**Mobile palletizing cobot cell with a conveyor belt**

**Who and why**
- Our packing sites mix jars from two source pallets onto a third, with packers checking and labelling at a belt in between. Jobs change every few weeks, and the line must move with them.
- The central automation workshop builds 40 lines a year.

**The work**
- Jars 85 mm across, 57 mm high, 240 g: 30 a minute from source to finished pallet.
- Three pallets (1,200 × 800 × 144 mm, EN 13698-1) in place at once, worked over their whole face, from bare boards to a load 500 mm above the floor.
- 10 kg payload, tooling included, at a tool face to ISO 9409-1-50-4-M6.
- At least 2.4 m of belt open to packers, 750 to 900 mm above the floor, at up to 0.4 m/s.

**Place and moving**
- Floor space with pallets: 5.5 × 2.7 m at most.
- Everything passes a 900 mm doorway. No single load over 600 kg.
- Heavy loads go by our pallet truck: forks 160 mm wide, 540 mm over both, 85 mm high when lowered.
- Two people set the line up without tools.

**Supply**
- One 230 V, 16 A outlet, 2,400 W; air at 6 bar.

**Safety and surroundings**
- No fence: ISO 10218 and ISO/TS 15066. Belts to EN 619.
- A pinned person can be freed with the mains off.
- Indoors. Jars leak now and then; spills must not reach electrical gear.

**Service and cost**
- Site fitters replace a failed arm drive or brake without taking the arm apart.
- Build cost: €95,000 a line.

# The design

**What the jars and pallets ask**

1. **Four jars at a time.** One jar per trip leaves 2 s at 30 a minute, and a half turn of an arm at 120 deg/s takes 1.5 s each way. Four jars give 8 s. They weigh 0.96 kg, so the load cases are the 10 kg rating at full stretch and an emergency stop on the brakes.

2. **Two arms, not one.** With the belt between them, source and finished pallets span 4.67 m, so one arm in the middle would need over 2 m of reach. One arm feeds the belt from two pallets; the other clears it onto the third.

3. **Four modules.** One welded machine wouldn't turn through a doorway. Two belt modules on a 1,370 mm pitch and two arm modules are each 720 mm wide at most.

**An arm on a narrow stand that must not tip**

4. **Height and reach.** The arm module's deck lies at 700, which puts the shoulder at 827. Tool down, the wrist works between 396 (first layer) and 1,072 (belt). Links of 612 and 572 and a 116 wrist offset reach 1,300 in the arm's plane. At the first layer the wrist still reaches 1,230 from the base axis; the farthest group of four lies 1,180 away. No lift column is needed.

5. **Ballast and wide feet.** The shoulder's brake can pass 5 N·m × 120 = 600 N·m into the stand. An upright arm also pushes sideways at shoulder height as it stops: at least 600 / 1.3 × 0.827 = 382 N·m more, 982 in all. A folded arm, its mass nearer the shoulder, pushes harder still, so the worst pose has to be worked out, then tested. The feet stand 270 off the middle. Without ballast, 267 kg would resist with 267 × 9.81 × 0.27 = 707 N·m, and it would tip. A slab of 1,560 × 580 × 40, cut in to 444 between the feet, adds 233 kg: 500 kg gives 1,324 N·m. Feet at 205 would give 1,006, only 24 to spare. The plinth over them ends at 315, short of the pallets at 340. Still wider feet would push the pallets away from the arm, and feet past the pallets' ends would bar the pallet truck.

6. **A portal over the switchgear.** Two columns of 160 × 80 × 6 and a beam carry the arm. The 420 backplate fits between them; one central column would take its place in a 254 cabinet.

**Joints that site fitters can open**

7. **Our own joint, in three sizes.** A finished arm would save development, but its maker decides which spares we may fit. Each joint combines a bought hollow strain wave unit, frameless motor and brake. Board, encoder rings and brake come out from the cap's side.

8. **Torque.** Ten kilograms at 1.3 m is 128 N·m; with the arm's weight the shoulder needs an estimated 324, still to be tested. It gives 281 rated (the reducer's limit) and 4.6 × 120 × 0.75 = 414 peak. The elbow needs an estimated 147 against 140 and 210. At the first wrist joint the load, 226 ahead with the tool down, asks 22 N·m against 40. Larger reducers would cover the rating continuously, but add weight to every link behind them.

9. **Pins for the braked stop.** Two diamond pins of 8 on an 84 circle carry the 600 N·m: 7,140 N each, or 128 MPa on the 7 mm aluminium flange. That torque exceeds the reducer's peak rating of 459 N·m, so a stop on the brakes alone must stay the exception; the elbow's 288 likewise exceeds 217. Every power cut causes one, so how many the reducers bear has to be worked out from their maker's momentary limits. A pilot centres the flange, so the pins are relieved toward the axis.

10. **Links.** The upper arm is a 110 × 7 tube. Its spigot, 108 outside and 96 inside, sees 600,000 / 46,200 = 13 MPa before screw holes. Radial screws hold each link and one dowel clocks it.

11. **Power inside, air outside.** Four strands, three beyond the elbow, run through an 11 mm bore from board to board; a 10 mm air line wouldn't fit beside them. Air and tool signals take an outside hose of 26, gripped at the upper arm and the wrist. The forearm's clamp lets it slide, so that elbow and wrist share their slack.

**A head that works among packed jars**

12. Four cups sit on a 120 square, each good for 66 N against a 2.4 N jar. The rounded guard band ends 18 above the lids, clear of neighbouring jars.

**A belt that stays safe when modules part**

13. A 282 belt, its top at 820, slides on a stainless bed. A gear motor at 230 rpm drives the 40 mm roller one to one: π × 0.040 × 230 / 60 = 0.48 m/s. Its 1.6 N·m pulls 80 N; a belt packed with 45 jars drags (10.8 + 0.85) × 9.81 × 0.3 = 34 N at a friction of 0.3. A nose plate fills the nip, 1.2 off the belt and 2.9 at its mouth. It belongs to its own belt's module, so docking can't change the gap.

14. A stainless tray under the lane roofs the switchgear on the belt module's backplate and drains through the floor plate.

**Docking without tools**

15. A fork steers the neighbour's tongue before the plug, which floats 4 each way, meets its socket. Once the tongue is home, a spring-closed pin drops into it. A contactor keeps each socket dead until a neighbour is locked in. Hand-coupled cables would be cheaper, but could be pulled live.

**Stopping, and letting go**

16. A stop ramps the arm down under power, closes the brakes, and cuts motor power after 0.5 s. The vacuum stays on. A second processor on each joint board checks speed and current, to limit force.

17. Three hold-to-run buttons lift the brakes of base, shoulder and elbow from a battery. The wrists have no such button: their brakes must be forced to slip, at 0.8 × 100 = 80 N·m plus the reducer's friction.

**Making, at 40 lines a year**

The cost aim rules out die casting and stamping.
- Joint housings (480 a year in three sizes) and elbow bends: sand cast A356, with only seats, sockets, cap seams and holes machined.
- Flanges, shafts, motor cans and cable tubes: turned.
- Skins, decks, trays and plinths: laser cut, and bent where needed, without tools of their own.
- Frames: sawn hollow section, welded. The arm's seat is faced and reamed after welding, because heat moves the plate.
- Guards and hose clamps: sintered nylon.
- Joint caps: the only moulded pieces; three shapes cover all twelve joints.
- Bought: reducers, motors, brakes, bearings, encoders, castors, connectors, switchgear, cups.

**Assembly and service**

1. Weld the frames, machine the arm seats, mask them and coat; fit castors and ballast.
2. Fit switchgear and drip trays.
3. Build each conveyor aside and lower it in; add skins, then decks.
4. Build the joint cartridges on the bench and push them into their housings.
5. Build each arm aside from base to wrist, plugging the harness at each joint; fit caps, guards and head.
6. Dock the modules. Bolt each foot down on a bare stainless pad, so that no paint lies under its bolts, and set the arm on it. Plug in its harness under the base joint's cap, add the hose, level, and test stops and brake release.

For service, take off the guard where there is one, then four cap screws; the output ring, board, motor ring and brake follow.

**Check against the brief**

- 30 jars a minute: to be tested, also with the arms held to 700 W and slowed for packers at the belt; the cycle has 8 s.
- Three pallets, whole face, 500 mm: met on reach; jars stand on a load of 555.
- 10 kg payload: missed for continuous work at full stretch, where shoulder and elbow exceed their rated torque, though not their peak. With about 5 kg of head, guards and jars, the shoulder's estimate falls to about 260 N·m, close under its rating of 281, so the arm must be weighed. To the buyer: is that enough, or must both joints take larger reducers?
- Tool face: met; four M6 on a 50 circle, pilot 31.5, dowel hole 6.
- Belt: met; 2.72 m long, 820 high, 0.48 m/s, which the belt controller must cap at 0.4.
- Floor space: met; 4.82 × 2.34 m.
- Doorway: met on castors; 720, with the arm folded along its module. On the pallet truck an arm module lies crosswise, 1,600 wide, so it must be set down and rolled through.
- 600 kg: met by estimate; an arm module is about 500 kg, the empty line 1,300 kg.
- Pallet truck: met; openings 185 wide on 380 centres, 90 high. That leaves only 5 over the forks, and 3 while the module stands on its wheels. A bowed plinth or uneven floor can use that up, so the flatness both need has to be settled.
- Set-up by two people without tools: to be tested, above all pushing 500 kg on castors.
- One outlet, 2,400 W: met by estimate. Both arms at their supplies' 960 W would leave 480 W for everything else, supply losses included; brakes, controllers, lights and belt motors take 442 before losses. So the controllers hold each arm to 700 W. With a tenth lost in the supplies, (2 × 700 + 442) / 0.9 = 2,047 W, which leaves 353 for displays and other small loads.
- Air at 6 bar: met on the ratings of ejectors, valves and couplers, all 6 bar. The pressure left at the far arm with all eight ejectors drawing isn't shown; it has to be worked out.
- No fence, ISO 10218 and ISO/TS 15066: missed at full speed, 2.7 m/s at 1.3 m; the rest to be tested on the finished arm. Scanners must slow the arms before anyone comes within reach, at a cost in output. Their number, places and stopping distances have to be worked out, with packers standing at the belt.
- EN 619: nip met, 2.9 against 5 allowed; the rest to be tested.
- Freeing a pinned person: missed while a released link can drop; the rest is to be tested. The buttons stand 877 from the arm's base axis, and its link must be held meanwhile. Let go, it drops, so shorted motor windings must brake it. Contacts that close without power, room for them on the joint boards and the speed of the fall have to be worked out. Slipping a wrist takes at least 410 N at a 195 mm lever, much to ask beside a pinned person. Either the release line must run on to the wrists, or they need weaker brakes that still hold the load's 22 N·m and the wrist's own weight.
- Spills: missed at the rollers, where drips pass the tray and hit the gear motor, the end lock and connectors. These need a roof of their own. It has to fit between belt and gear motor, 36 apart, lead past the cross rail into the tray, and also catch what runs down outside the bed, past the drive's block and belt. The rest is to be tested.
- Drive or brake replaced in the standing arm: met for the drive's board and the brake, with the link propped; missed for a motor or reducer, which comes out at the output side once the joint is parted. To the buyer: may fitters part that joint?
- €95,000: not costed. The twelve reducers and motors are the main risk, so they must be priced first.

**Not ready to swing beside packers**

The model that follows has no scanners, braked links or drip roofs yet. These, the wrists' release, the sums still open and the buyer's two answers hold up its release.

design.py (build123d, millimetres) builds the pieces and their assembly, and ends with product, the parts list, where each made piece names the folder of its shop programs. Its other words: bodies: what moves as one, the first standing still; joins: how the copies of a body hold; joints: a tree, each at 0 in the pose drawn; couples: gears, screws, belts and cables; cables: drawn only; order: each copy with the way it comes from, and how far; show: about six seconds of the product at work; beside: lies by the product; yearly: how many are made in a year; spec: the ratings, loads, sizes and flows of such a product; drives: what moves each axis; tools: tool points with their payload; tolerances: datums, sizes and fits that matter, by piece. Part 1 of 5:

FILE: design.py
"""Mobile pick-and-place line: two belt modules, two arm modules with six-axis arms, three pallets."""

import math
from collections import defaultdict
from dataclasses import dataclass

from build123d import *


# ---------------------------------------------------------------- screws
PITCH = {3: 0.5, 4: 0.7, 5: 0.8, 6: 1, 8: 1.25, 12: 1.75, 16: 2}
CLEAR = {3: 3.4, 4: 4.5, 5: 5.5, 6: 6.6, 8: 9, 12: 13.5}
CAP_HEAD = {3: 5.5, 4: 7, 5: 8.5, 6: 10, 8: 13}
SUNK_HEAD = {3: 6.72, 4: 8.96, 5: 11.2, 12: 26.88}
BUTTON_HEAD = {4: (7.6, 2.2), 5: (9.5, 2.75)}
CLINCH = {4: (5.4, 7.9), 5: (6.4, 8.7)}  # hole and body of a self-clinching nut
KEY = {3: 2.5, 4: 3, 5: 4, 6: 5, 8: 6, 12: 10}
SLIP = 0.04  # play of a pilot, off the shaft
SPIGOT_PLAY = 0.06  # where one link enters the next
BOND = 0.05  # play of a bonded seat
LEAD_IN, WASHER_T, WASHER_M8_T = 0.5, 1, 1.6
EDGE_BREAK = 0.3  # cut edges of metal sheet and plate: chamfered on decks and guard bands, brushed on the other large pieces; drawn square
CABLE_HOLE = 25  # cable ways in the cabinets, lined with a bush

# ---------------------------------------------------------------- the line
LINE_X, LINE_Y = 1155, -640  # middle of the first belt module
MODULE_PITCH = 1370
SIDE_MODULE_Y = 532  # middle of the arm module behind the line
PALLET_L, PALLET_W, PALLET_H, PALLET_BOARD = 1200, 800, 144, 22  # EN 13698-1
PALLETS = [(400, 600, 0), (1895, 600, 0), (4067, 110, 90)]  # x, y, turn
LOAD_L, LOAD_W, LOAD_TOP = 1170, 785, 555
JAR_D, JAR_H, JAR_CAP_H, JAR_PITCH = 85, 57, 21, 120
JAR_ROW, JAR_PAIR, JAR_GROUP = 63, 116, 289  # on the belt: rows off the middle, step in a pair, step between pairs
JAR_FIRST = -145  # first jar of the first pair, from LINE_X

# ---------------------------------------------------------------- levelling swivel castor
CASTOR_D = 50  # wheel diameter
CASTOR_W = 25  # tread width
CASTOR_H = 100  # total height on its foot, floor to plate top
CASTOR_LIFT = 4  # the wheel is then so far off the floor; the foot levels from 4 lower to 8 higher
CASTOR_PL = 77  # plate length
CASTOR_PW = 67  # plate width
CASTOR_PT = 2.5  # plate thickness
CASTOR_HX = 61.5  # bolt holes apart, along the plate's length
CASTOR_HY = 51.5  # bolt holes apart, along its width
CASTOR_HOLE = 8.2  # bolt hole
CASTOR_OFF = 46  # axle behind the swivel axis
CASTOR_HUB = 32  # hub length, between the fork's legs
CASTOR_AXLE = 8  # axle bolt
CASTOR_T = 2.5  # fork sheet thickness
CASTOR_RACE = 50  # diameter of the swivel bearing
CASTOR_RH = 9  # height of the swivel bearing
CASTOR_PAD, CASTOR_SPINDLE, CASTOR_NUT = 38, 12, (20, 45)  # the foot, its spindle, and from where to where its nut lies under the plate's top
CASTOR_AXLE_Z = CASTOR_D / 2 + CASTOR_LIFT - CASTOR_H

# ---------------------------------------------------------------- belt module, about its middle on the floor
SKIN, SKIN_BEND = 2, 2
CAB_L, CAB_W, CAB_R, SKIRT, CAB_TOP = 1340, 560, 150, 70, 773
SEAM_X, SEAM_GAP, SEAM_SCREW = 465, 1, 18
SKIN_SCREWS_Z = (125, 435, 700)
SKIRT_NOTCH_L, SKIRT_NOTCH_Z, PANEL_LIP = 630, 99, 20
DECK_L, DECK_W, DECK_R, DECK_Z, DECK_T = 1366, 720, 60, 820, 4
STRIP_H, STRIP_T, LANE = 36, 3, 303
TRAY_Z = DECK_Z - DECK_T - STRIP_H - DECK_T
DECK_SCREWS_X, RAIL_Y = (-475, -325, -155, 155, 325, 475), 212
CONTROLS_Y, STOP_X, DISPLAY_X, RESET_X = -273, -590, 540, 455
EYE_X, EYE_Y, EYE_SCREWS = 617, -190, 26
DISPLAY_L, DISPLAY_W, DISPLAY_RIM, DISPLAY_H = 120, 96, 8, 6
BUTTON_HOLE = 22.3  # IEC 60947-5-1
TUBE, TUBE_WALL, TUBE_R, POST_W = 40, 5, 8, 60  # frame
FLOOR_T = 10
FLOOR_Z, POST_TOP = CASTOR_H + FLOOR_T, TRAY_Z - TUBE
POST_Y = CAB_W / 2 - SKIN - TUBE / 2
CASTOR_X, CASTOR_Y, CASTOR_HOLES = 460, 224, (CASTOR_HX, CASTOR_HY)
DOOR_Z, DOOR_H, DOOR_GAP = 470, 340, 2
SMALL_DOOR, LARGE_DOOR = (-422, -200), (-135, 421)  # openings, from and to
MULLION_X, MULLION_W, MULLION_LEG, MULLION_L = -172, 40, 20, 460
PIVOT_IN, PIVOT_D, PIVOT_L = 5, 8, 25  # the door's pin stands this far in from its edge
LOCK_IN, LOCK_HOLE, LOCK_SPINDLE, ISOLATOR_Z = 36, 19.2, 18, 52
DOOR_CLIP, DOOR_STUD = (60, -90), (-100, -130)  # from the middle of the small door, and of a door's hinged edge
DOCK_Z, DOCK_CUT, DOCK_SCREWS = 175, (76, 56), 96
PLUG_L, SOCKET_DEPTH, NOSE, DOCK_LEAD = 50, 20, (66, 46), 3  # nose and socket are both chamfered: they find each other from 6 off
FLOAT_D, FLOAT_COLLAR, DOCK_FLANGE = 22, 28, 3  # each plug floats 4 each way on two rubber mounts
COWL_W, COWL_Z, COWL_H, COWL_D, COWL_FOOT, COWL_SCREWS, COWL_WINDOW = 138, 195, 150, 22, 20, 158, (96, 112)
SHELL_EARTH_Z, BOX_STUD, END_STUD = 742, (-50, 22), (-60, 300)
BOX_L, BOX_H, BOX_D, BOX_Z, AIR_Z, GUIDE_X, GUIDE_T = 236, 170, 35, 195, 240, 76, 8
GUIDE_SCREWS = ((GUIDE_X, -50), (GUIDE_X, 50))
TONGUE_W, TONGUE_T, TONGUE_HOLES, TONGUE_TIP, TONGUE_SPACER = 70, 10, (115, 165, 215), 28, 10
GUIDE_FORK_W, GUIDE_FORK_X, GUIDE_FORK_PLAY, GUIDE_FORK_MOUTH, GUIDE_FORK_SCREWS = 120, (-45, 52), 0.6, 90, ((-20, -45), (-20, 45))  # about the lock pin
END_PIN_X, SIDE_PIN_Y, PIN_STROKE = 615, 245, 25
TRAY_HOLES = ((-535, -240), (535, -240))  # cables to the deck
TRANSFER_W, TRANSFER_LIP, TRANSFER_FOOT, TRANSFER_DROP, TRANSFER_SCREW = 380, 17, 20, 0.5, (672, 204)
NOSE_REACH, NOSE_ROOM = 12.5, 2  # the nose plate's edge lies so far past the drive roller's axis: 1.2 off the belt, 2.9 at its mouth (EN 619 allows 5)
DRIP_L, DRIP_W, DRIP_H, DRIP_FLANGE, DRIP_SCREW_Y, DRAIN_AT, DRAIN_L = 980, 410, 25, 23, 218, (-250, 115), 36  # pan between the lane and the switchgear

# conveyor
ROLLER_D, BELT_T, BELT_W, CROWN, CROWN_L = 40, 2, 282, 0.3, 70
TRACK_W, TRACK_R = BELT_W + 4, 1.5  # between the rollers' flanges
ROLLER_X, ROLLER_Z = DECK_L / 2 - SKIN - NOSE_ROOM - BELT_T - ROLLER_D / 2, DECK_Z - BELT_T - ROLLER_D / 2
TAIL_X, SLACKEN, TIGHTEN = 649, 11, 7  # the tail roller's place with the belt taut, and its travel: 1.3 % of the belt's length
BED_W, BED_T, BED_FOOT, BED_FOOT_L, BED_SCREW_Y = 300, 3, 190, 1000, 174
BED_ENDS = (SLACKEN + ROLLER_D / 2 + 5 - TAIL_X, ROLLER_X - ROLLER_D / 2 - 5)
BED_WEB_Z = 760
JOURNAL_D, BEARING_D, BEARING_W = 12, 28, 8  # 6001
BLOCK_W, BLOCK_T, BLOCK_L, BLOCK_SCREWS = 35, 14, 100, (50, 82)
TAKE_UP, SLOTS_X = SLACKEN + TIGHTEN, [(SLACKEN - TIGHTEN) / 2 - x for x in BLOCK_SCREWS]
JACK_X, JACK_L, JACK_SCREWS, JACK_BOLT = -137, 32, 18, 45  # from the roller's axis
PULLEY_TEETH, BELT_PITCH, BELT_TEETH, DRIVE_ANGLE = 18, 5, 74, 38  # HTD 5M
PULLEY_PD = PULLEY_TEETH * BELT_PITCH / math.pi
DRIVE_C = (BELT_TEETH - PULLEY_TEETH) * BELT_PITCH / 2
MOTOR_AT = (-DRIVE_C * math.cos(math.radians(DRIVE_ANGLE)), -DRIVE_C * math.sin(math.radians(DRIVE_ANGLE)))
MOTOR_D, MOTOR_BOSS, MOTOR_PCD, MOTOR_SHAFT_L, MOTOR_PLAY = 56, 32, 44, 32, 2  # the motor shifts in its holes to tighten the belt
PULLEY_Z, PULLEY_L, PULLEY_HUB_D, PULLEY_HUB_L, FLAT_R = BLOCK_T + 1, 20, 20, 6, 5

# switchgear
BACK_L, BACK_H, BACK_FOOT, BACK_SCREWS, DIN_Z, DIN_SCREWS = 420, 300, 40, 360, 200, 396
DIN_W, DIN_H, DIN_GAP = 35, 7.5, 0.5  # EN 60715
EARTH_X, EARTH_Z, LOCK_WASHER_T, LUG_T, LUG_END, STUD_FOOT, STUD_L = -70, 70, 0.5, 1, (-18, 0, 3), 1, 10
BACK_AT, BOND_WASHER_T = (140, 120), 0.6
AIR_AT, AIR_SCREWS = (0, -70), 70

# ---------------------------------------------------------------- arm module, about its middle on the floor; +x is the far end
STAND_L, STAND_W, STAND_Z, STAND_DECK_L, STAND_DECK_W = 1584, 254, 700, 1600, 266
PLINTH_L, PLINTH_W, PLINTH_Z, PLINTH_T, PLINTH_BEND, PLINTH_LOW = 1600, 630, 138, 6, 8, 32
FORK_W, FORK_X, PLINTH_CUT = 185, 190, 640
BALLAST_L, BALLAST_W, BALLAST_T, BALLAST_BOLTS = 1560, 580, 40, (1490, 444)
BALLAST_WAIST = (1200, 68)  # length and depth of the cut in each long side, between the feet: it keeps the module at 500 kg
BALLAST_THREADS = {8: 18, 12: 24}  # depth of each size
BALLAST_Z = PLINTH_Z - PLINTH_T - BALLAST_T
FEET = (1410, 540)
TOP_T, TOP_W = 12, 244
ARM_SEAT_D, ARM_SEAT_DEPTH, TAP_RUNOUT = 192, 1, 11  # the arm's seat is faced, tapped and reamed after welding; the taps run out through holes in the beam
ARM_SEAT_Z, ARM_PAD_T = TOP_T - ARM_SEAT_DEPTH, DECK_T + ARM_SEAT_DEPTH
PORTAL_L, PORTAL_W, PORTAL_D, PORTAL_WALL, PORTAL_R = 430, 160, 80, 6, 12  # two columns and a beam carry the arm over the switchgear
PASSAGE_Y, STAND_BACK_Y = -102, -70  # the cables' way past the columns, and the backplate behind the service panel
TOP_Z = STAND_Z - DECK_T - TOP_T
STAND_POST_X, STAND_POST_Y = STAND_L / 2 - SKIN - TUBE / 2, STAND_W / 2 - SKIN - TUBE / 2
STAND_SCREWS_Z, STAND_SKIN_TOP = (175, 630), STAND_Z - DECK_T - STRIP_H
STAND_DECK_SCREWS = [(x, y) for x in (-730, -390, -225, 300, 640) for y in (-100, 100)]
ARM_X = -85
STAND_STOP, STAND_RESET, STAND_DISPLAY = (755, 52), (760, -70), (675, -5)
HOSE_FOOT_AT, HOSE_FOOT_SCREWS, HOSE_FOOT_Z = (235, -30), (-160, 130), 45
HOSE_BEND, GLAND_FLANGE, GLAND_T, GLAND_D, GLAND_L, GLAND_SCREWS = 28, 52, 4, 33, 40, 42
SERVICE_L, SERVICE_LOW, SERVICE_SCREWS_Z = 360, 200, (240, 630)
PANEL_POSTS = (ARM_X - SERVICE_L / 2, ARM_X + SERVICE_L / 2)  # behind the service panel's seams
RIGHT_POSTS = (-520, 390)
VENT_X, VENT_Z, VENT_D, VENT_PITCH, VENT_COUNT = 607, 272, 11, 17.5, (15, 13)
FAN, FAN_T, FAN_FLANGE, FAN_SCREWS = 120, 25, 4, 105
PALLET_STOP_X, PALLET_STOP_Z, PALLET_STOP_SCREWS, PALLET_STOP_T = -690, 106, (-70, -35), 8
PLINTH_SLOT, PLINTH_SLOT_Y = (60, 6), 204  # in line with each pallet stop
CONTROLLER_AT, CONTROLLER_SCREWS, CONTROLLER_H = (435, 15), (370, 150), 260  # in the fan's draught
VALVE_AT, VALVE_SCREWS, VALVE_H = (ARM_X + 85, 92), 90, 160
BATTERY_AT, BATTERY_SCREWS, BATTERY_W, BATTERY_H = (-520, 70), 220, 90, 110  # feeds the brakes' release
RELEASE_BUTTONS = [(x, 580) for x in (-50, 0, 50)]  # on the far end, for base, shoulder and elbow


# ---------------------------------------------------------------- arm joints
@dataclass(frozen=True)
class Board:
    """A joint's servo drive, with the motor's plug on three leads that are soldered into it"""

    name: str
    d: float
    amps: int  # peak, in a phase
    plug: str
    leads_y: float
    plug_pitch: float
    lead_hole: float
    plug_size: tuple  # both halves, mated
    lead: float
    release: bool  # its brake can be lifted from the stand's buttons


DRIVER_BOARD = Board("Driver board", d=100, amps=30, plug="MR60", leads_y=43, plug_pitch=6.6, lead_hole=2.4, plug_size=(22, 24, 8.4), lead=2.8, release=True)
WRIST_BOARD = Board("Wrist board", d=80, amps=10, plug="MR30", leads_y=35.7, plug_pitch=3.5, lead_hole=1.6, plug_size=(11.6, 18, 5.2), lead=2, release=False)


@dataclass(frozen=True)
class Size:
    """One size of joint. z runs along its axis from the parting line at the output to the cap; the stub points along +x."""

    name: str
    d: float  # housing and stub
    wall: float
    stub_z: float
    stub_x: float  # to the parting line of the next link
    seam_z: float  # middle of the slanted seam under the cap
    top: float
    socket: float  # bore of the stub
    spigot: float  # how far a spigot enters it
    screw: int  # thread of the radial screws and of those through the reducer's flange
    radial_l: int
    dowel: tuple  # diameter, length
    plate: float  # output flange
    frame: int  # strain wave unit
    ratio: int
    flange_d: float
    flange_t: float
    flange_pcd: float
    flange_screw_l: int
    body_d: float
    body_l: float
    out_l: float
    out_d: float
    out_pcd: float
    out_screws: tuple  # count, thread, length
    out_dowel: tuple  # diameter and length of two diamond pins between these, where friction alone won't hold the brake's torque
    shaft_d: float
    bore: float
    in_d: float
    in_pcd: float
    in_screw: tuple  # thread, length
    stator_d: float  # frameless motor
    stack: float
    winding: float
    gap_d: float
    rotor_bore: float
    can_wall: float
    brake_l: float
    pillars: tuple  # under and over the board
    board: Board
    notch: tuple  # in the can, for the motor's plug: width, and where it begins
    guard_z: tuple  # tapped holes for a guard, on both sides of the barrel

    r = property(lambda j: j.d / 2)
    seat = property(lambda j: j.plate + j.out_l)
    ledge = property(lambda j: j.seat + CAN_FLANGE)
    ledge_end = property(lambda j: j.ledge + 2.4 * j.screw)
    can_d = property(lambda j: j.body_d + 2 * j.can_wall)
    input_end = property(lambda j: j.seat + j.body_l + INPUT_L)
    stack_z = property(lambda j: j.input_end + MAGNET_OVER)
    hub_end = property(lambda j: j.input_end + j.in_screw[1] - 5)
    leads_z = property(lambda j: j.stack_z + j.stack + j.winding)
    bearing_z = property(lambda j: max(j.hub_end + j.in_screw[0] + 1, j.leads_z + 2))
    can_end = property(lambda j: j.bearing_z + REAR_BEARING_W + WAVE_ROOM + CAN_LIP)
    board_z = property(lambda j: j.can_end + BRAKE_EAR + j.pillars[0])
    post_z = property(lambda j: j.board_top + j.pillars[1])
    can_r = property(lambda j: j.stator_d / 2 + 2.5)
    shaft_end = property(lambda j: j.board_z - RING_GAP)
    board_top = property(lambda j: j.board_z + BOARD_T)
    ring_z = property(lambda j: j.board_top + RING_GAP)
    tube_end = property(lambda j: j.ring_z + RING_T + RING_HUB)


LARGE = Size("Large", d=150, wall=5, stub_z=88, stub_x=88, seam_z=148, top=186, socket=138, spigot=13, screw=5, radial_l=12, dowel=(6, 12), plate=7,
             frame=32, ratio=120, flange_d=142, flange_t=11, flange_pcd=132, flange_screw_l=25, body_d=115, body_l=32.5, out_l=25, out_d=97, out_pcd=84,
             out_screws=(12, 5, 16), out_dowel=(8, 20), shaft_d=44, bore=36, in_d=54, in_pcd=45, in_screw=(4, 35),
             stator_d=100, stack=25, winding=6, gap_d=75, rotor_bore=62, can_wall=3, brake_l=24, pillars=(30, 30), board=DRIVER_BOARD, notch=(26, 35), guard_z=())
MEDIUM = Size("Medium", d=118, wall=4.5, stub_z=66, stub_x=72, seam_z=113, top=145, socket=108, spigot=12, screw=4, radial_l=12, dowel=(5, 10), plate=6,
              frame=25, ratio=120, flange_d=110, flange_t=9, flange_pcd=102, flange_screw_l=20, body_d=90, body_l=27.5, out_l=21, out_d=76, out_pcd=66,
              out_screws=(12, 4, 12), out_dowel=(6, 12), shaft_d=35, bore=29, in_d=42, in_pcd=35.5, in_screw=(3, 25),
              stator_d=85, stack=16, winding=5.5, gap_d=63, rotor_bore=51, can_wall=2, brake_l=14, pillars=(20, 18), board=DRIVER_BOARD, notch=(26, 28), guard_z=(39, 85))
SMALL = Size("Small", d=97, wall=4, stub_z=58, stub_x=58, seam_z=97, top=132, socket=87, spigot=9, screw=3, radial_l=10, dowel=(4, 10), plate=6,
             frame=20, ratio=100, flange_d=90, flange_t=8, flange_pcd=84, flange_screw_l=20, body_d=74, body_l=25.5, out_l=19, out_d=62, out_pcd=46,
             out_screws=(8, 4, 12), out_dowel=(), shaft_d=26, bore=21, in_d=34, in_pcd=27.5, in_screw=(3, 20),
             stator_d=70, stack=10, winding=5, gap_d=51, rotor_bore=40, can_wall=2, brake_l=14, pillars=(20, 15), board=WRIST_BOARD, notch=(16, 25), guard_z=(38, 86))
PARTING = 0.5  # each housing stands back this far from a parting line
BLEND = 0.04  # radius between barrel and stub, as a share of the diameter
SEAM_SLANT, NECK = 15, 0.86
CAP_WALL, CAP_EDGE, CAP_GAP, CAP_DRAFT, CAP_BORE, CAP_FLOOR = 2.5, 12, 1.4, 1, 7, 3
GASKET_T, GASKET_W = 2, 3.2  # foam, squeezed to CAP_GAP
RADIAL_SCREWS, HEAD_SINK = 12, 0.2
FLANGE_SCREWS, INPUT_SCREWS, OUT_PILOT, INPUT_L, INPUT_PILOT, CAN_FLANGE = 12, 6, 2, 7, 3, 4
MAGNET_OVER, AIR_GAP, STATOR_RIM = 2, 0.6, 2
REAR_SHAFT, REAR_BEARING_D, REAR_BEARING_W = 20, 32, 7  # 6804
WAVE_ROOM, CAN_LIP = 1.5, 1  # its outer ring floats in the can, against a wave washer
WAVE_D, WAVE_T, WAVE_PRESS, WAVES = (31.5, 26.5), 0.3, 0.15, 3  # the washer is drawn WAVE_PRESS into ring and lip
DOWEL_PLAY = 0.02  # in the reducer's output
DIAMOND_UNDER, DIAMOND_LAND, DIAMOND_FLANK = 0.02, 0.25, 30  # a diamond pin's head is f7, and its lands are a quarter of it wide: it gives 0.08 each way across them
PIN_POSITION, ARM_PIN_POSITION = 0.05, 0.07  # of a reamed hole for such a pin, and of one in the long arm plate
SHAFT_BORE, SHAFT_FLAT, NOTCH_R = 16, 9.5, 6.5
STEADY_BORE, STEADY_D, STEADY_L, PRESS = 15, 17, 10, 0.03  # plain bush ISO 3547 that steadies the cable tube's far end
CABLE_TUBE_D, CABLE_WAY, MOUTH_R, TUBE_PILOT, RING_SEAT, RING_FLAT = STEADY_BORE - 0.1, 11, 0.8, 16, 14, 6.5
TUBE_FLANGE_D, TUBE_FLANGE_T, TUBE_PCD, TUBE_SCREWS = 32, 3, 25, (0, 130, 230)  # unequal steps: the tube fits one way only
BRAKE_D, BRAKE_EAR, BRAKE_HUB_IN = 52, 2, 3
RING_D, RING_T, RING_HUB, RING_GAP, SENSOR_R = 34, 2, 4.7, 1.3, 13.5  # 0.4 of air over a sensor 0.9 high
MOTOR_RING_HUB = RING_HUB + BRAKE_HUB_IN  # reaches down to the brake's hub
BOARD_T, BOARD_HOLE, PILLAR_PCD = 1.6, 17, 60
# Every plug of the harness passes the cable tube on its lead, one after the other: 9.7, 8.6 and 6.6 over the corners, in a bore of 11
SUPPLY_PLUGS_X, SUPPLY_PLUG_END, SUPPLY_PLUG = (27.7, 32.3), -14, (4.4, 30, 8.6)  # rail and return, each a 6.3 flat plug on edge, mated
SUPPLY_PINS_Y, SUPPLY_HOLE, CORES_Z = (8.5, 13.5), 1.8, (4.3, 9.5)
BUS_PLUGS_Y, BUS_SOCKET, BUS_PLUG = (-23, -32.3), (10.3, 6.4, 7), (7, 5, 9)  # the socket, and the lead's plug that stands in it
RELEASE_PLUGS, RELEASE_SOCKET, RELEASE_PLUG = ((-5, -42), (5, -42)), (7, 4.3, 4.2), (5, 4.3, 7)  # likewise
BRAKE_PLUG_Y, BRAKE_PLUG = -35.2, (5.8, 4.3, 7)  # upright, mated
CLIP_T, CLIP_W, CLIP_X = 1, 10, -BRAKE_D / 2 - 1  # holds the motor's plug beside the brake, where the seam is lowest
CORE_D, BUNDLE_D, RELEASE_D = 2.8, 3.2, 2.2  # the arm's harness: two cores of 2.5 mm2, four of 0.25 in a sleeve, and three of 0.14 as far as the elbow

# ---------------------------------------------------------------- arm links
FOOT_D, FOOT_H, FOOT_RIM, FOOT_BOLTS, FOOT_SPOT, FOOT_SEAT = 190, 39, 6, 170, 18, 8
FOOT_DOWELS, FOOT_DOWEL_HOLE = 160, 8.02  # a dowel and a diamond pin of 8 take the base joint's torque
OUTLET_R, OUTLET_Z, OUTLET_ANGLE, OUTLET_SEAT, OUTLET_L = 74, 17, 10, 16, 120  # the foot's side outlet, M12 x 1.5
UPPER_ARM, FOREARM = 612, 572
CONE_L, UPPER_TUBE_D, FORE_TUBE_D, LINK_WALL, UPPER_WALL = 110, 110, 88, 5, 7
CONE_DOWEL, FORE_DOWEL = 180, 270  # where the dowel stands in the cone's spigot and in the forearm's far end
ELBOW_OFFSET, ELBOW_L, ELBOW_DOME = 62, 100, 52
TOOL_L, TOOL_D, TOOL_PILOT, TOOL_PCD, DOWEL_HOLE = 34, 63, 31.5, 50, 9  # ISO 9409-1-50-4-M6
UPPER_Y = -LARGE.stub_x - LARGE.stub_z  # the links lie side by side, to the right of the base axis
FORE_Y = UPPER_Y + MEDIUM.stub_z + ELBOW_OFFSET
WRIST_Y = FORE_Y - SMALL.stub_z - SMALL.stub_x
UPPER_TUBE_Z = LARGE.stub_x + CONE_L - MEDIUM.spigot
UPPER_TUBE_L = UPPER_ARM - MEDIUM.stub_x + MEDIUM.spigot - UPPER_TUBE_Z
FORE_TUBE_L = FOREARM - SMALL.stub_x - ELBOW_L + 2 * SMALL.spigot
POSES = {"side": (-92, 12, 20), "end": (186, 12, 21)}  # heading, lean of the upper arm, rise of the forearm

# guards, hose and head; the wrist's sizes are measured from where its last two axes cross
GUARD_WALL, RIB_W = 2, 20
GUARD_PLAY, GUARD_BOSS, GUARD_WEB, GUARD_PAD = 0.8, 16, 3, (12, 8)  # a guard's ribs and bosses round its housing, and the pad that is cast behind the upper screw
SLEEVE_D, SLEEVE_L, SLEEVE_FLANGE, SLEEVE_T = 6, 8, 10, 1  # a steel sleeve in the guard takes each screw's preload
HOOD_R, HOOD_RIB, HOOD_AHEAD, HOOD_SKIRT, HOOD_RIBS, HOOD_EDGE, HOOD_EYE = 82, 98, 10, 75, (16, 62, 108), 18, 92
HOOD_TOP = MEDIUM.top + 4
PAD_X, PAD_R, PAD_RIB, PAD_LOW, PAD_TOP, PAD_RIBS, PAD_EDGE = 58, 101, 114, -28, 103, (12, 62), 12
BRACKET_SCREWS, BRACKET_T, BRACKET_EYES = [(x, y) for x in (5, 90) for y in (-19, 19)], 8, ((-34, 152), (56, 164))
HOSE_D, EYE_BORE, EYE_D, CLAMP_W, CLAMP_T = 26, 28, 40, 20, 4
LUG_L, LUG_W, LUG_OFF, SLIT = 12, 18, 2, 2  # where a screw draws a collar or an eye shut
UPPER_CLAMP, FORE_CLAMP = (285, 107), (282, 81)  # along the link, and out to the hose
UPPER_COLLAR, FORE_COLLAR = (UPPER_TUBE_D, UPPER_CLAMP[1], True), (FORE_TUBE_D, FORE_CLAMP[1], False)  # the upper arm's eye grips
ADAPTER_L, CHANGER_D, CHANGER_L = 17, 70, 50
PILOT_L, PILOT_DEPTH, HEAD_DOWELS = 5, 6, ((0, -15), (0, 15))
HEAD_Z = -SMALL.stub_z - TOOL_L - ADAPTER_L - CHANGER_L
HEAD_X, HEAD_T, HEAD_ARM = 110, 8, 26
BAND_L, BAND_W, BAND_R, BAND_H, BAND_T = 410, 315, 115, 36, 3
CUP_D, CUP_H, CUP_HEX, CUP_THREAD = 50, 22, 6, 9.73  # G1/8; the cup is drawn as it grips
CUPS = [(HEAD_X + a * JAR_PITCH / 2, b * JAR_PITCH / 2) for a in (-1, 1) for b in (-1, 1)]
MANIFOLD_X, MANIFOLD_SCREWS, MANIFOLD_HOSE = 130, 44, 58

UP = (Align.CENTER, Align.CENTER, Align.MIN)
DOWN = (Align.CENTER, Align.CENTER, Align.MAX)


# ================================================================ sketches and patterns that several pieces share
def frame(origin, x, z):
    return Location(Plane(origin, x, z))


def polar(r, angle):
    return r * math.cos(math.radians(angle)), r * math.sin(math.radians(angle))


def bolt_circle(pcd, count, z=0, start=0, down=False):
    return [Pos(*polar(pcd / 2, start + k * 360 / count), z) * Rot(180 * down, 0, 0) for k in range(count)]


def corners(l, w):
    return [(a * l / 2, b * w / 2) for a in (-1, 1) for b in (-1, 1)]


def outward(r, z, angle):
    """A place beside the z axis that looks outward."""
    return Rot(0, 0, angle) * frame((r, 0, z), (0, 1, 0), (1, 0, 0))


def radial(r, z):
    return [outward(r, z, (k + 0.5) * 360 / RADIAL_SCREWS) for k in range(RADIAL_SCREWS)]


def socket_screws(j):
    """Heads of the radial screws of a socket that opens along +z, with its parting line at z = 0."""
    return radial(j.r - HEAD_SINK, -(j.spigot + PARTING) / 2)


def spigot_holes(j):
    return radial(j.socket / 2, -(j.spigot + PARTING) / 2)


def socket_dowel(j):
    """The reamed dowel between two of the screws: it clocks the links, and so fixes each axis's zero."""
    return outward(j.r - HEAD_SINK, -(j.spigot + PARTING) / 2, 0)


def spigot_dowel(j, angle=0):
    return outward(j.socket / 2, -(j.spigot + PARTING) / 2, angle)


def socket_holes(j):
    """Drills the socket that stands at the present location."""
    with Locations(*socket_screws(j)):
        sunk_hole(j.screw, j.r - j.socket / 2 + 0.5)
    with Locations(socket_dowel(j)):
        Hole(j.dowel[0] / 2, j.r - j.socket / 2 + 0.5)


def tube_screws(z):
    return [Pos(*polar(TUBE_PCD / 2, angle), z) for angle in TUBE_SCREWS]


def output_dowels(j, z=0):
    """The x of each place points away from the axis."""
    return [Rot(0, 0, angle + 180 / j.out_screws[0]) * Pos(j.out_pcd / 2, 0, z) for angle in (0, 180)]


def guard_holes(j, out=0):
    """On the barrel, or so far outside it."""
    return [outward(j.r + out, z, angle) for z in j.guard_z for angle in (90, 270)]


def flat_cut(r, z):
    """Cuts a flat toward +x, from z to the end of a shaft."""
    with Locations((r, 0, z)):
        Box(r, 2 * r, 10 * r, align=(Align.MIN, Align.CENTER, Align.MIN), mode=Mode.SUBTRACT)


def stub(j):
    return frame((j.stub_x, 0, j.stub_z), (0, 1, 0), (1, 0, 0))


def seam(j, lift=0):
    return Plane(Pos(0, 0, j.seam_z + lift) * Rot(0, -SEAM_SLANT, 0))


def pillar_places(z):
    return bolt_circle(PILLAR_PCD, 4, z, 45)


def section(points, plane=Plane.XZ):
    """A closed outline. A third number is the radius of the arc that leads to that point, positive for clockwise."""
    with BuildSketch(plane) as sketch:
        with BuildLine():
            for a, b in zip(points, points[1:] + points[:1]):
                RadiusArc(a[:2], b[:2], b[2]) if len(b) > 2 else Line(a[:2], b[:2])
        make_face()
    return sketch.sketch


def folded(points, thickness, radius, plane):
    """The cross-section of a sheet that is bent at right angles: its middle line runs through the points; radius is the inner one."""
    outline, half = [], thickness / 2
    for path in (points, points[::-1]):
        ways = [(Vector(q) - Vector(p)).normalized() for p, q in zip(path, path[1:])]
        for point, a, b in zip(path, ways[:1] + ways, ways + ways[-1:]):
            turn = round(a.cross(b).Z)
            start, end = (Vector(point) + Vector(-w.Y, w.X) * half + w * (k * abs(turn) * (radius + half)) for w, k in ((a, -1), (b, 1)))
            outline += [(start.X, start.Y)] + [(end.X, end.Y, half - turn * (radius + half))] * abs(turn)
    return section(outline, plane)


def box_section(w, h, wall, r):
    with BuildSketch() as sketch:
        RectangleRounded(w, h, r)
        RectangleRounded(w - 2 * wall, h - 2 * wall, r - wall, mode=Mode.SUBTRACT)
    return sketch.sketch


def ring_section(outer, inner, z=0):
    with BuildSketch(Plane.XY.offset(z)) as sketch:
        Circle(outer / 2)
        Circle(inner / 2, mode=Mode.SUBTRACT)
    return sketch.sketch


def sunk_hole(d, depth):
    CounterSinkHole(CLEAR[d] / 2, SUNK_HEAD[d] / 2, depth, 90)


def blind_thread(d, depth):
    Hole(d / 2, depth)
    Hole((d - PITCH[d]) / 2, depth + 3 * PITCH[d])


def socket_profile(j, z, way=1):
    """(r, z) from the outside of a socket over its mouth to the foot of its bore; z is its parting line."""
    face, bore = z - way * PARTING, j.socket / 2
    return [(j.r, face - way * LEAD_IN), (j.r - LEAD_IN, face), (bore + LEAD_IN, face), (bore, face - way * LEAD_IN), (bore, z - way * j.spigot)]


# ================================================================ arm: castings
def housing_skin(j, past=0):
    """The outside of a joint housing: a barrel, and a stub that swells from its neck; the two are blended. The pattern runs on past all three ends."""
    with BuildPart() as skin:
        with Locations((0, 0, PARTING - past)):
            Cylinder(j.r, j.top + 2 * past, align=UP, rotation=(0, 0, 180))
        swell = (j.stub_x - PARTING) ** 2 / ((1 - NECK) * j.d)
        revolve(stub(j) * section([(0, -j.stub_x), (NECK * j.r, -j.stub_x), (j.r, -PARTING, -swell), (0, -PARTING)]), Axis((0, 0, j.stub_z), (1, 0, 0)))
        fillet(skin.edges().filter_by(GeomType.BSPLINE), BLEND * j.d)
        if past:
            extrude(skin.faces().sort_by(Axis.X)[-1], past)
        split(bisect_by=seam(j, past), keep=Keep.BOTTOM)
    return skin.part


def housing_room(j, stock=0, past=2):
    """What the core leaves open; it runs out at all three ends."""
    front, ledge, room = j.flange_d / 2 - stock, j.can_d / 2 + 0.3 - stock, j.r - j.wall
    mouth, band = j.socket / 2 - 2.5, -j.spigot - 2
    with BuildPart() as hollow:
        side = [(0, -j.stub_x), (NECK * j.r - j.wall, -j.stub_x), (mouth, band, -3 * j.d), (mouth, past), (0, past)]
        revolve(stub(j) * section(side), Axis((0, 0, j.stub_z), (1, 0, 0)))
        Cylinder(j.r - 0.3, j.ledge_end + 3, align=UP, mode=Mode.SUBTRACT)  # the reducer's seat stays a closed ring
        barrel = section([(0, -past), (front, -past), (front, j.ledge - stock), (ledge, j.ledge - stock), (ledge, j.ledge_end - 0.7 * stock),
                          (room, j.ledge_end + 6), (room, j.top + past), (0, j.top + past)])
        rounded = [(room, 0, j.ledge_end + 6)] + [(front, 0, j.ledge - stock)] * (stock > 0)
        revolve(barrel.face().fillet_2d(2.5, [barrel.vertices().sort_by_distance(corner)[0] for corner in rounded]))
        for place in guard_holes(j, -GUARD_PAD[1])[2:]:  # the lower two lie in the reducer's seat
            with Locations(place):
                Cylinder(GUARD_PAD[0] / 2, GUARD_PAD[1], align=UP, mode=Mode.SUBTRACT)
    return hollow.part


def make_housing(j):
    with BuildPart() as housing:
        add(housing_skin(j))
        add(housing_room(j), mode=Mode.SUBTRACT)
        with Locations(Pos(0, 0, PARTING)):
            Cone(j.flange_d / 2 + LEAD_IN, j.flange_d / 2, LEAD_IN, align=UP, mode=Mode.SUBTRACT)
        with Locations(*bolt_circle(j.flange_pcd, FLANGE_SCREWS, j.ledge, 15)):
            Cylinder(j.screw / 2, j.ledge_end + 7 - j.ledge, align=UP, mode=Mode.SUBTRACT)
        with Locations(stub(j)):
            Hole(j.socket / 2, j.spigot)
            with Locations((0, 0, -PARTING)):
                Cone(j.socket / 2, j.socket / 2 + LEAD_IN, LEAD_IN, align=DOWN, mode=Mode.SUBTRACT)
            socket_holes(j)
        for place in guard_holes(j):
            with Locations(place):
                Hole(2, j.r - j.can_d / 2)
    return housing.part


ELBOW_ENDS = ((MEDIUM, frame((0, -ELBOW_OFFSET, 0), (1, 0, 0), (0, -1, 0))), (SMALL, frame((ELBOW_L, 0, 0), (0, 1, 0), (1, 0, 0))))


def elbow_body(inset=0, past=0):
    """The elbow bend's outside or, with an inset, its room: a dome away from the joint and a neck toward the forearm."""
    (big, big_end), (small, small_end) = ELBOW_ENDS
    dome, wide, narrow = ELBOW_DOME - inset, big.r - 1.5 * inset, small.r - 1.5 * inset
    with BuildPart() as body:
        revolve(big_end * section([(0, -ELBOW_OFFSET - dome), (dome, -ELBOW_OFFSET, -dome), (wide, -big.spigot - 4),
                                   (wide, past - PARTING), (0, past - PARTING)]), Axis.Y)
        revolve(small_end * section([(0, -ELBOW_L), (dome - 2, -ELBOW_L), (narrow, -small.spigot - 6), (narrow, past - PARTING), (0, past - PARTING)]), Axis.X)
    return body.part


def make_elbow_bend():
    with BuildPart() as bend:
        add(elbow_body())
        add(elbow_body(LINK_WALL, 2), mode=Mode.SUBTRACT)
        for j, end in ELBOW_ENDS:
            with Locations(end):
                Hole(j.socket / 2, j.spigot)
                with Locations((0, 0, -PARTING)):
                    Cone(j.socket / 2, j.socket / 2 + LEAD_IN, LEAD_IN, align=DOWN, mode=Mode.SUBTRACT)
                socket_holes(j)
    return bend.part


# ================================================================ arm: turned pieces; a profile is (r, z) all round
def flange_profile(j):
    r, dish, back = (j.socket - SPIGOT_PLAY) / 2, j.socket / 2 - j.screw - 3, j.plate + OUT_PILOT
    pilot, seat = j.out_d / 2, TUBE_PILOT / 2
    return [(dish, -j.spigot), (r - LEAD_IN, -j.spigot), (r, LEAD_IN - j.spigot), (r, back - LEAD_IN), (r - LEAD_IN, back), (pilot + LEAD_IN, back),
            (pilot, back - LEAD_IN), (pilot, j.plate), (seat, j.plate), (seat, LEAD_IN), (seat + LEAD_IN, 0), (dish, 0)]


def make_output_flange(j):
    count, thread, _ = j.out_screws
    with BuildPart() as flange:
        revolve(section(flange_profile(j)))
        with Locations(*bolt_circle(j.out_pcd, count)):
            Hole(CLEAR[thread] / 2, j.plate + 1)
        if j.out_dowel:
            with Locations(*output_dowels(j)):
                Hole(j.out_dowel[0] / 2, j.plate + 1)
        with Locations(*spigot_holes(j)):
            Hole(j.screw / 2, j.screw + 4)
        with Locations(spigot_dowel(j)):
            Hole(j.dowel[0] / 2, j.screw + 4)
        with Locations(*tube_screws(0)):
            Hole(1.5, j.plate + 1)
    return flange.part


def can_profile(j):
    body, stator, seat = j.body_d / 2, (j.stator_d + BOND) / 2, (REAR_BEARING_D + 0.02) / 2
    rim, front, rear, step = j.flange_d / 2 - 0.25, j.can_d / 2, j.can_r, j.seat + j.body_l + 1
    shoulder, coil = j.stack_z + j.stack, j.stator_d / 2 - STATOR_RIM + 0.8
    return [(body + LEAD_IN, j.seat), (rim, j.seat), (rim, j.ledge), (front, j.ledge), (front, step + 2), (rear, step + 2 + front - rear),
            (rear, j.can_end - 1), (rear - 1, j.can_end), (seat - 2, j.can_end), (seat - 2, j.can_end - CAN_LIP),
            (seat, j.can_end - CAN_LIP), (seat, j.bearing_z + LEAD_IN), (seat + LEAD_IN, j.bearing_z), (coil, j.bearing_z), (coil, shoulder),
            (stator, shoulder), (stator, step + LEAD_IN), (stator + LEAD_IN, step), (body, step), (body, j.seat + LEAD_IN)]


def make_motor_can(j):
    with BuildPart() as can:
        revolve(section(can_profile(j)))
        with Locations(*bolt_circle(j.flange_pcd, FLANGE_SCREWS, j.seat, 15)):
            Hole(CLEAR[j.screw] / 2, CAN_FLANGE + 1)
        with Locations(*pillar_places(j.can_end)):
            Hole(1.5, REAR_BEARING_W + 3)
        with BuildSketch(Plane.XY.offset(j.can_end)):  # the stator's leads pass here with their plug
            with Locations((0, j.notch[1])):
                RectangleRounded(j.notch[0], j.can_r, NOTCH_R, align=(Align.CENTER, Align.MIN))
        extrude(amount=j.bearing_z - 1 - j.can_end, mode=Mode.SUBTRACT)
    return can.part


def rotor_shaft_profile(j):
    seat, pilot, rear, bore, bush = (j.rotor_bore - BOND) / 2, j.in_d / 2, (REAR_SHAFT - BOND) / 2, SHAFT_BORE / 2, STEADY_D / 2
    front, end, collar = j.input_end - INPUT_PILOT, j.shaft_end, j.rotor_bore / 2 + 2
    return [(pilot + LEAD_IN, front), (collar, front), (collar, j.input_end), (seat, j.input_end), (seat, j.hub_end - LEAD_IN), (seat - LEAD_IN, j.hub_end),
            (rear + 0.8, j.hub_end), (rear + 0.8, j.bearing_z), (rear, j.bearing_z), (rear, end - 0.3), (rear - 0.3, end), (bush + 0.3, end), (bush, end - 0.3),
            (bush, end - STEADY_L), (bore, end - STEADY_L), (bore, j.input_end), (pilot, j.input_end), (pilot, front + LEAD_IN)]


def make_rotor_shaft(j):
    with BuildPart() as shaft:
        revolve(section(rotor_shaft_profile(j)))
        with Locations(*bolt_circle(j.in_pcd, INPUT_SCREWS, j.hub_end)):
            Hole(CLEAR[j.in_screw[0]] / 2, j.hub_end - j.input_end + 0.1)
        flat_cut(SHAFT_FLAT, j.can_end)  # drives the brake's hub and takes the encoder's set screw
    return shaft.part


def cable_tube_profile(j):
    way, pilot, r, seat, rim = CABLE_WAY / 2, (TUBE_PILOT - SLIP) / 2, CABLE_TUBE_D / 2, (RING_SEAT - SLIP) / 2, TUBE_FLANGE_D / 2
    return [(way + MOUTH_R, -TUBE_FLANGE_T, -MOUTH_R), (rim, -TUBE_FLANGE_T), (rim, 0), (pilot, 0), (pilot, j.plate - LEAD_IN), (r, j.plate), (r, j.ring_z - 0.2), (r - 0.2, j.ring_z),
            (seat, j.ring_z), (seat, j.tube_end - 0.3), (seat - 0.3, j.tube_end), (way + MOUTH_R, j.tube_end), (way, j.tube_end - MOUTH_R, -MOUTH_R),
            (way, MOUTH_R - TUBE_FLANGE_T)]


def make_cable_tube(j):
    """Turns with the output, shields the harness from the rotor and carries the output's encoder ring. Both mouths are rounded."""
    with BuildPart() as tube:
        revolve(section(cable_tube_profile(j)))
        with Locations(*tube_screws(0)):
            Hole(CLEAR[3] / 2, TUBE_FLANGE_T + 1)
        flat_cut(RING_FLAT, j.ring_z)
    return tube.part


def foot_profile():
    bore = LARGE.socket / 2 - 6
    return [(bore, 0), (FOOT_D / 2, 0), (FOOT_D / 2, FOOT_RIM), (LARGE.r, FOOT_H - LARGE.spigot), *socket_profile(LARGE, FOOT_H), (bore, FOOT_H - LARGE.spigot)]


OUTLET = outward(OUTLET_R, OUTLET_Z, OUTLET_ANGLE)


def make_foot():
    with BuildPart() as foot:
        revolve(section(foot_profile()))
        with Locations(*bolt_circle(FOOT_BOLTS, 4, FOOT_SEAT, 45)):
            Cylinder(FOOT_SPOT / 2, FOOT_H, align=UP, mode=Mode.SUBTRACT)
            Hole(CLEAR[8] / 2)
        with Locations(*bolt_circle(FOOT_DOWELS, 2)):
            Hole(FOOT_DOWEL_HOLE / 2, DOWEL_HOLE)
        with Locations((0, 0, FOOT_H)):
            socket_holes(LARGE)
        with Locations(OUTLET):
            Cylinder(OUTLET_SEAT / 2, FOOT_H, align=UP, mode=Mode.SUBTRACT)
            Hole(6, 14)
    return foot.part


def make_side_outlet():
    """The harness's way out where an arm stands on a closed plate. Here the harness goes down through the deck, and a pin seals the gland."""
    with BuildPart() as gland:
        revolve(section([(0, -8), (6, -8), (6, 0), (7, 0), (7, 36), (5.5, 40), (4.5, OUTLET_L), (0, OUTLET_L)]))  # its spiral sleeve is drawn plain
        with BuildSketch(Plane.XY.offset(18)):
            RegularPolygon(7.5, 6, major_radius=False)
        extrude(amount=10)
    return gland.part


def cone_profile():
    spigot, low, neck = (LARGE.socket - SPIGOT_PLAY) / 2, LARGE.socket / 2 - 8, MEDIUM.socket / 2 - 4
    top = CONE_L - MEDIUM.spigot
    return [(low, -LARGE.spigot), (spigot - LEAD_IN, -LARGE.spigot), (spigot, LEAD_IN - LARGE.spigot), (spigot, PARTING), (LARGE.r, PARTING), (LARGE.r, 6),
            (MEDIUM.r, top - 4, 300), *socket_profile(MEDIUM, CONE_L), (neck, top), (neck, top - 10), (low, 10)]


def make_arm_cone():
    with BuildPart() as cone:
        revolve(section(cone_profile()))
        with Locations(*spigot_holes(LARGE)):
            Hole(LARGE.screw / 2, 9)
        with Locations(spigot_dowel(LARGE, CONE_DOWEL)):
            Hole(LARGE.dowel[0] / 2, 9)
        with Locations((0, 0, CONE_L)):
            socket_holes(MEDIUM)
    return cone.part


def link_profile(j, d, wall, length):
    spigot, bore, seat = (j.socket - SPIGOT_PLAY) / 2, d / 2 - wall, j.spigot + 1
    end = [(bore, 0), (spigot - LEAD_IN, 0), (spigot, LEAD_IN), (spigot, seat), (d / 2, seat + 1)]
    return end + [(r, length - z) for r, z in reversed(end)]


def link_ends(j, length):
    return Pos(0, 0, j.spigot), Pos(0, 0, length - j.spigot) * Rot(180, 0, 0)


def link_dowels(j, length, far):
    return [end * spigot_dowel(j, angle) for end, angle in zip(link_ends(j, length), (0, far))]


def make_link_tube(j, d, wall, length, far=0):
    with BuildPart() as tube:
        revolve(section(link_profile(j, d, wall, length)))
        with Locations(*link_ends(j, length)), Locations(*spigot_holes(j)):
            Hole(j.screw / 2, wall + 1)
        with Locations(*link_dowels(j, length, far)):
            Hole(j.dowel[0] / 2, wall + 1)
    return tube.part


def tool_flange_profile():
    """The parting line is at z = TOOL_L, the tool face at z = 0."""
    pilot, floor = TOOL_PILOT / 2, TOOL_L - SMALL.spigot
    return [(pilot + LEAD_IN, 0), (TOOL_D / 2 - LEAD_IN, 0), (TOOL_D / 2, LEAD_IN), (TOOL_D / 2, 7), (SMALL.r - 4, 13), (SMALL.r, 19), *socket_profile(SMALL, TOOL_L),
            (SMALL.socket / 2 - 6, floor), (SMALL.socket / 2 - 6, 18), (pilot - 3, 18), (pilot - 3, PILOT_DEPTH), (pilot, PILOT_DEPTH), (pilot, LEAD_IN)]


def make_tool_flange():
    with BuildPart() as flange:
        revolve(section(tool_flange_profile()))
        with Locations(*bolt_circle(TOOL_PCD, 4, 0, 45)):
            Hole(3, 19)
        with Locations((TOOL_PCD / 2, 0)):  # dowel
            Hole(3, DOWEL_HOLE)
        with Locations((0, 0, TOOL_L)):
            socket_holes(SMALL)
    return flange.part


def adapter_profile():
    """The tool flange's pattern on both faces: a pilot above, a recess below."""
    pilot, recess, r, top = (TOOL_PILOT - SLIP) / 2, TOOL_PILOT / 2, TOOL_D / 2, ADAPTER_L + PILOT_L
    return [(recess + LEAD_IN, 0), (r - LEAD_IN, 0), (r, LEAD_IN), (r, ADAPTER_L - LEAD_IN), (r - LEAD_IN, ADAPTER_L), (pilot, ADAPTER_L),
            (pilot, top - LEAD_IN), (pilot - LEAD_IN, top), (8, top), (8, PILOT_DEPTH), (recess, PILOT_DEPTH), (recess, LEAD_IN)]


def make_head_adapter():
    with BuildPart() as adapter:
        revolve(section(adapter_profile()))
        with Locations(*bolt_circle(TOOL_PCD, 4, 0, 45)):
            Hole(CLEAR[6] / 2)
        with Locations((TOOL_PCD / 2, 0)):  # the tool flange's dowel passes clear through, and clocks the changer
            Hole(CLEAR[6] / 2)
    return adapter.part


# ================================================================ arm: caps, guards and clamps
def cap_skin(j, inset=0):
    """A dome that narrows by its draft from the middle of the seam."""
    r, low, slope = j.r - inset, j.seam_z - j.r / 2, math.tan(math.radians(CAP_DRAFT))
    with BuildPart() as dome:
        with Locations((0, 0, low)):
            Cone(r + slope * j.r / 2, r - slope * (j.top - inset - j.seam_z), j.top - inset - low, align=UP)
        fillet(dome.edges().sort_by(Axis.Z)[-1], CAP_EDGE - inset)
    return dome.part


def cap_bores(j):
    with BuildPart() as bores:
        with Locations(*pillar_places(j.post_z + CAP_FLOOR)):
            Cone(CAP_BORE / 2, CAP_BORE / 2 + 0.2, 8, align=UP)
        fillet(bores.edges().group_by(Axis.Z)[0], 0.7)
    return bores.part

def make_cap(j):
    with BuildPart() as cap:
        add(cap_skin(j))
        add(cap_skin(j, CAP_WALL), mode=Mode.SUBTRACT)
        split(bisect_by=seam(j, CAP_GAP))
        with Locations(*pillar_places(j.post_z)):
            Cone(5, 5.2, j.top - j.post_z - 1, align=UP)
        roots = [e for e in cap.edges().filter_by(GeomType.CIRCLE) if abs(e.arc_center.Z - j.top + CAP_WALL) < 0.01 and e.radius < 6]
        fillet(roots, 0.8)
        with Locations(*pillar_places(j.post_z)):
            Hole(CLEAR[3] / 2)
        add(cap_bores(j), mode=Mode.SUBTRACT)
    return cap.part


def make_cap_gasket(j):
    """Drawn as cut: the cap's rim presses into it."""
    stretch, d = j.d / math.cos(math.radians(SEAM_SLANT)) - j.d, j.d - 1
    with BuildPart() as gasket:
        with BuildSketch():
            SlotCenterToCenter(stretch, d)
            SlotCenterToCenter(stretch, d - 2 * GASKET_W, mode=Mode.SUBTRACT)
        extrude(amount=GASKET_T)
    return gasket.part


def hood_outline(r, z, skirt):
    """An arch about the elbow that is open toward the upper arm."""
    return section([(skirt, HOOD_AHEAD + r), (0, HOOD_AHEAD + r), (-r, HOOD_AHEAD, -r), (0, HOOD_AHEAD - r, -r), (skirt, HOOD_AHEAD - r)], Plane.XY.offset(z))


def hood_body(inset=0):
    """The elbow guard's outside or, with an inset, its room."""
    low, top, skirt = 3 - inset, HOOD_TOP - 1.5 * inset, HOOD_SKIRT + inset
    with BuildPart() as hood:
        extrude(hood_outline(HOOD_R - inset, low, skirt), top - low)
        fillet(hood.faces().sort_by(Axis.Z)[-1].edges().sort_by(Axis.X)[:-1], HOOD_EDGE - inset)
        for z in HOOD_RIBS:
            with BuildPart() as rib:
                extrude(hood_outline(HOOD_RIB - inset, z - RIB_W / 2 + inset, HOOD_SKIRT - inset), RIB_W - 2 * inset)
                fillet([e for e in rib.edges().filter_by(Plane.XY) if e.center().X < HOOD_SKIRT / 1.5], RIB_W / 2 - 2 - inset)
    return hood.part


def guard_seat(j):
    """Cuts the barrel's room out of a guard's bosses and webs, and the bores for its sleeves and screws; the joint stands at the present location."""
    Cylinder(j.r + GUARD_PLAY, j.seam_z, align=UP, mode=Mode.SUBTRACT)
    with Locations(*guard_holes(j)):
        Cylinder(SLEEVE_D / 2, SLEEVE_L, align=UP, mode=Mode.SUBTRACT)
    with Locations(*guard_holes(j, SLEEVE_L)):
        Cylinder(SLEEVE_FLANGE / 2 + 0.3, j.d, align=UP, mode=Mode.SUBTRACT)


def make_elbow_guard():
    """Four screws hold it to the housing; it stands clear of the cap."""
    with BuildPart() as hood:
        add(hood_body())
        add(hood_body(GUARD_WALL), mode=Mode.SUBTRACT)
        with BuildPart():  # three fins pass a knock on to the housing
            with Locations(*(Rot(0, 0, turn) * Pos(MEDIUM.r, 0, 3) for turn in (90, 180, 270))):
                Box(HOOD_RIB, GUARD_WEB, MEDIUM.seam_z - 25, align=(Align.MIN, Align.CENTER, Align.MIN))
            with Locations(*guard_holes(MEDIUM)):
                Cylinder(GUARD_BOSS / 2, HOOD_RIB, align=UP)
            add(hood_body(GUARD_WALL / 2), mode=Mode.INTERSECT)
        guard_seat(MEDIUM)
        extrude(ring_section(HOOD_EYE + 14, HOOD_EYE, HOOD_TOP - 1), 4)  # raised ring
    return hood.part


def pad_body(inset=0):
    """The wrist guard's outside or, with an inset, its room: a drum with two ribs."""
    with BuildPart() as pad:
        with Locations((PAD_X, 0, PAD_LOW + inset)):
            Cylinder(PAD_R - inset, PAD_TOP - PAD_LOW - 2 * inset, align=UP)
        fillet(pad.edges().filter_by(GeomType.CIRCLE), PAD_EDGE - inset)
        with BuildPart() as ribs:
            with Locations(*((PAD_X, 0, z) for z in PAD_RIBS)):
                Cylinder(PAD_RIB - inset, RIB_W - 2 * inset)
            fillet(ribs.edges().filter_by(GeomType.CIRCLE), RIB_W / 2 - 2 - inset)
            with Locations((PAD_X + PAD_R, 0, 0)):  # the ribs stop short of the seam
                Box(PAD_R, 24 + 2 * inset, 2 * PAD_TOP, mode=Mode.SUBTRACT)
    return pad.part


def make_wrist_guard(side):
    """One half of the ribbed pad round the last joint; side is 1 for the left, -1 for the right. Two screws hold its saddle to the housing; it stands clear of the cap."""
    cap_top = SMALL.top - SMALL.stub_z
    with BuildPart() as pad:
        add(pad_body())
        add(pad_body(GUARD_WALL), mode=Mode.SUBTRACT)
        with BuildSketch(Plane.XY.offset(PAD_LOW - 1)):  # room for the housing and its stub
            with Locations((-SMALL.r, 0)):
                SlotCenterToCenter(SMALL.d, SMALL.d + 3)
        extrude(amount=cap_top + 2 - PAD_LOW, mode=Mode.SUBTRACT)
        with BuildPart():  # a web leads from the hose's bracket down to the screws, and a rib at each screw lies round the barrel
            Box(GUARD_WEB, 2 * PAD_R, 2 * PAD_TOP)
            with Locations((0, 0, SMALL.guard_z[1] - SMALL.stub_z + GUARD_BOSS / 2)):
                Cylinder(SMALL.r + 1.5, SMALL.top - SMALL.guard_z[1] - GUARD_BOSS / 2 + 1.5, align=UP, mode=Mode.SUBTRACT)
            with Locations(*((0, 0, z - SMALL.stub_z) for z in SMALL.guard_z)):
                Box(PAD_X, 2 * PAD_R, GUARD_WEB, align=(Align.MIN, Align.CENTER, Align.CENTER))
            with Locations((0, 0, -SMALL.stub_z)), Locations(*guard_holes(SMALL, -1)):
                Cylinder(GUARD_BOSS / 2, PAD_R, align=UP)
            add(pad_body(GUARD_WALL / 2), mode=Mode.INTERSECT)
        with Locations((0, 0, -SMALL.stub_z)):
            guard_seat(SMALL)
        with Locations(*((x, y, PAD_TOP) for x, y in BRACKET_SCREWS)):
            Cylinder(5.5, 14, align=DOWN)
            Hole(1.6, 15)
        split(bisect_by=Plane((0, side * 0.3, 0), z_dir=(0, side, 0)))
    return pad.part


def lug(r):
    """Adds a slit lug toward +x to the collar or eye of that radius at the present location."""
    with Locations((0, -LUG_OFF)):
        Rectangle(r + LUG_L, LUG_W, align=(Align.MIN, Align.CENTER))
    Rectangle(r + LUG_L, SLIT, align=(Align.MIN, Align.CENTER), mode=Mode.SUBTRACT)


def lug_screw(r):
    return frame((r + LUG_L / 2, LUG_W / 2 - LUG_OFF, 0), (1, 0, 0), (0, 1, 0))


def lug_holes(*screws):
    with Locations(*screws):
        Hole(CLEAR[4] / 2, LUG_W / 2 - LUG_OFF)
        Hole(1.6, LUG_W + 2)


def bracket_eye(k):
    """x is up, z along the hose."""
    return frame((BRACKET_EYES[k][0], 0, BRACKET_EYES[k][1]), (0, 0, 1), (1, 0, 0))


def make_hose_bracket():
    """Its rear eye guides the hose; a screw draws the front one tight on it."""
    with BuildPart() as bracket:
        with BuildSketch(Plane.XY.offset(PAD_TOP)):
            with Locations((28, 0)):
                RectangleRounded(150, 56, 14)
        extrude(amount=BRACKET_T)
        for grips, (_, z) in enumerate(BRACKET_EYES):
            with BuildSketch(bracket_eye(grips)):
                Circle(EYE_D / 2 + 2)
                Rectangle(z - PAD_TOP - 1, 22, align=(Align.MAX, Align.CENTER))
                if grips:
                    lug(EYE_D / 2 + 2)
                Circle(HOSE_D / 2 if grips else EYE_BORE / 2 + 1, mode=Mode.SUBTRACT)
            extrude(amount=CLAMP_W / 2, both=True)
        lug_holes(bracket_eye(1) * lug_screw(EYE_D / 2 + 2))
        with Locations(*((x, y, PAD_TOP) for x, y in BRACKET_SCREWS)):
            Hole(CLEAR[4] / 2, BRACKET_T + 1)
    return bracket.part


def clamp_screws(d, reach, grips):
    return [Rot(0, 0, 180) * lug_screw(d / 2 + CLAMP_T)] + [Pos(reach, 0) * lug_screw(EYE_D / 2)] * grips


def make_hose_clamp(d, reach, grips):
    """A slit collar for a link tube. Its eye grips the hose, or lets it slide, so that elbow and wrist share their slack."""
    with BuildPart() as clamp:
        with BuildSketch():
            Circle(d / 2 + CLAMP_T)
            Rectangle(reach, LUG_W, align=(Align.MIN, Align.CENTER))
            with Locations(Rot(0, 0, 180)):
                lug(d / 2 + CLAMP_T)
            with Locations((reach, 0)):
                Circle(EYE_D / 2)
                if grips:
                    lug(EYE_D / 2)
                Circle((HOSE_D if grips else EYE_BORE) / 2, mode=Mode.SUBTRACT)
            Circle(d / 2, mode=Mode.SUBTRACT)
        extrude(amount=CLAMP_W / 2, both=True)
        lug_holes(*clamp_screws(d, reach, grips))
    return clamp.part


GLAND = frame((HOSE_BEND, 0, HOSE_FOOT_Z), (0, 1, 0), (1, 0, 0))


def gland_screws(z=0):
    return [Pos(a * GLAND_SCREWS / 2, 0, z) for a in (-1, 1)]
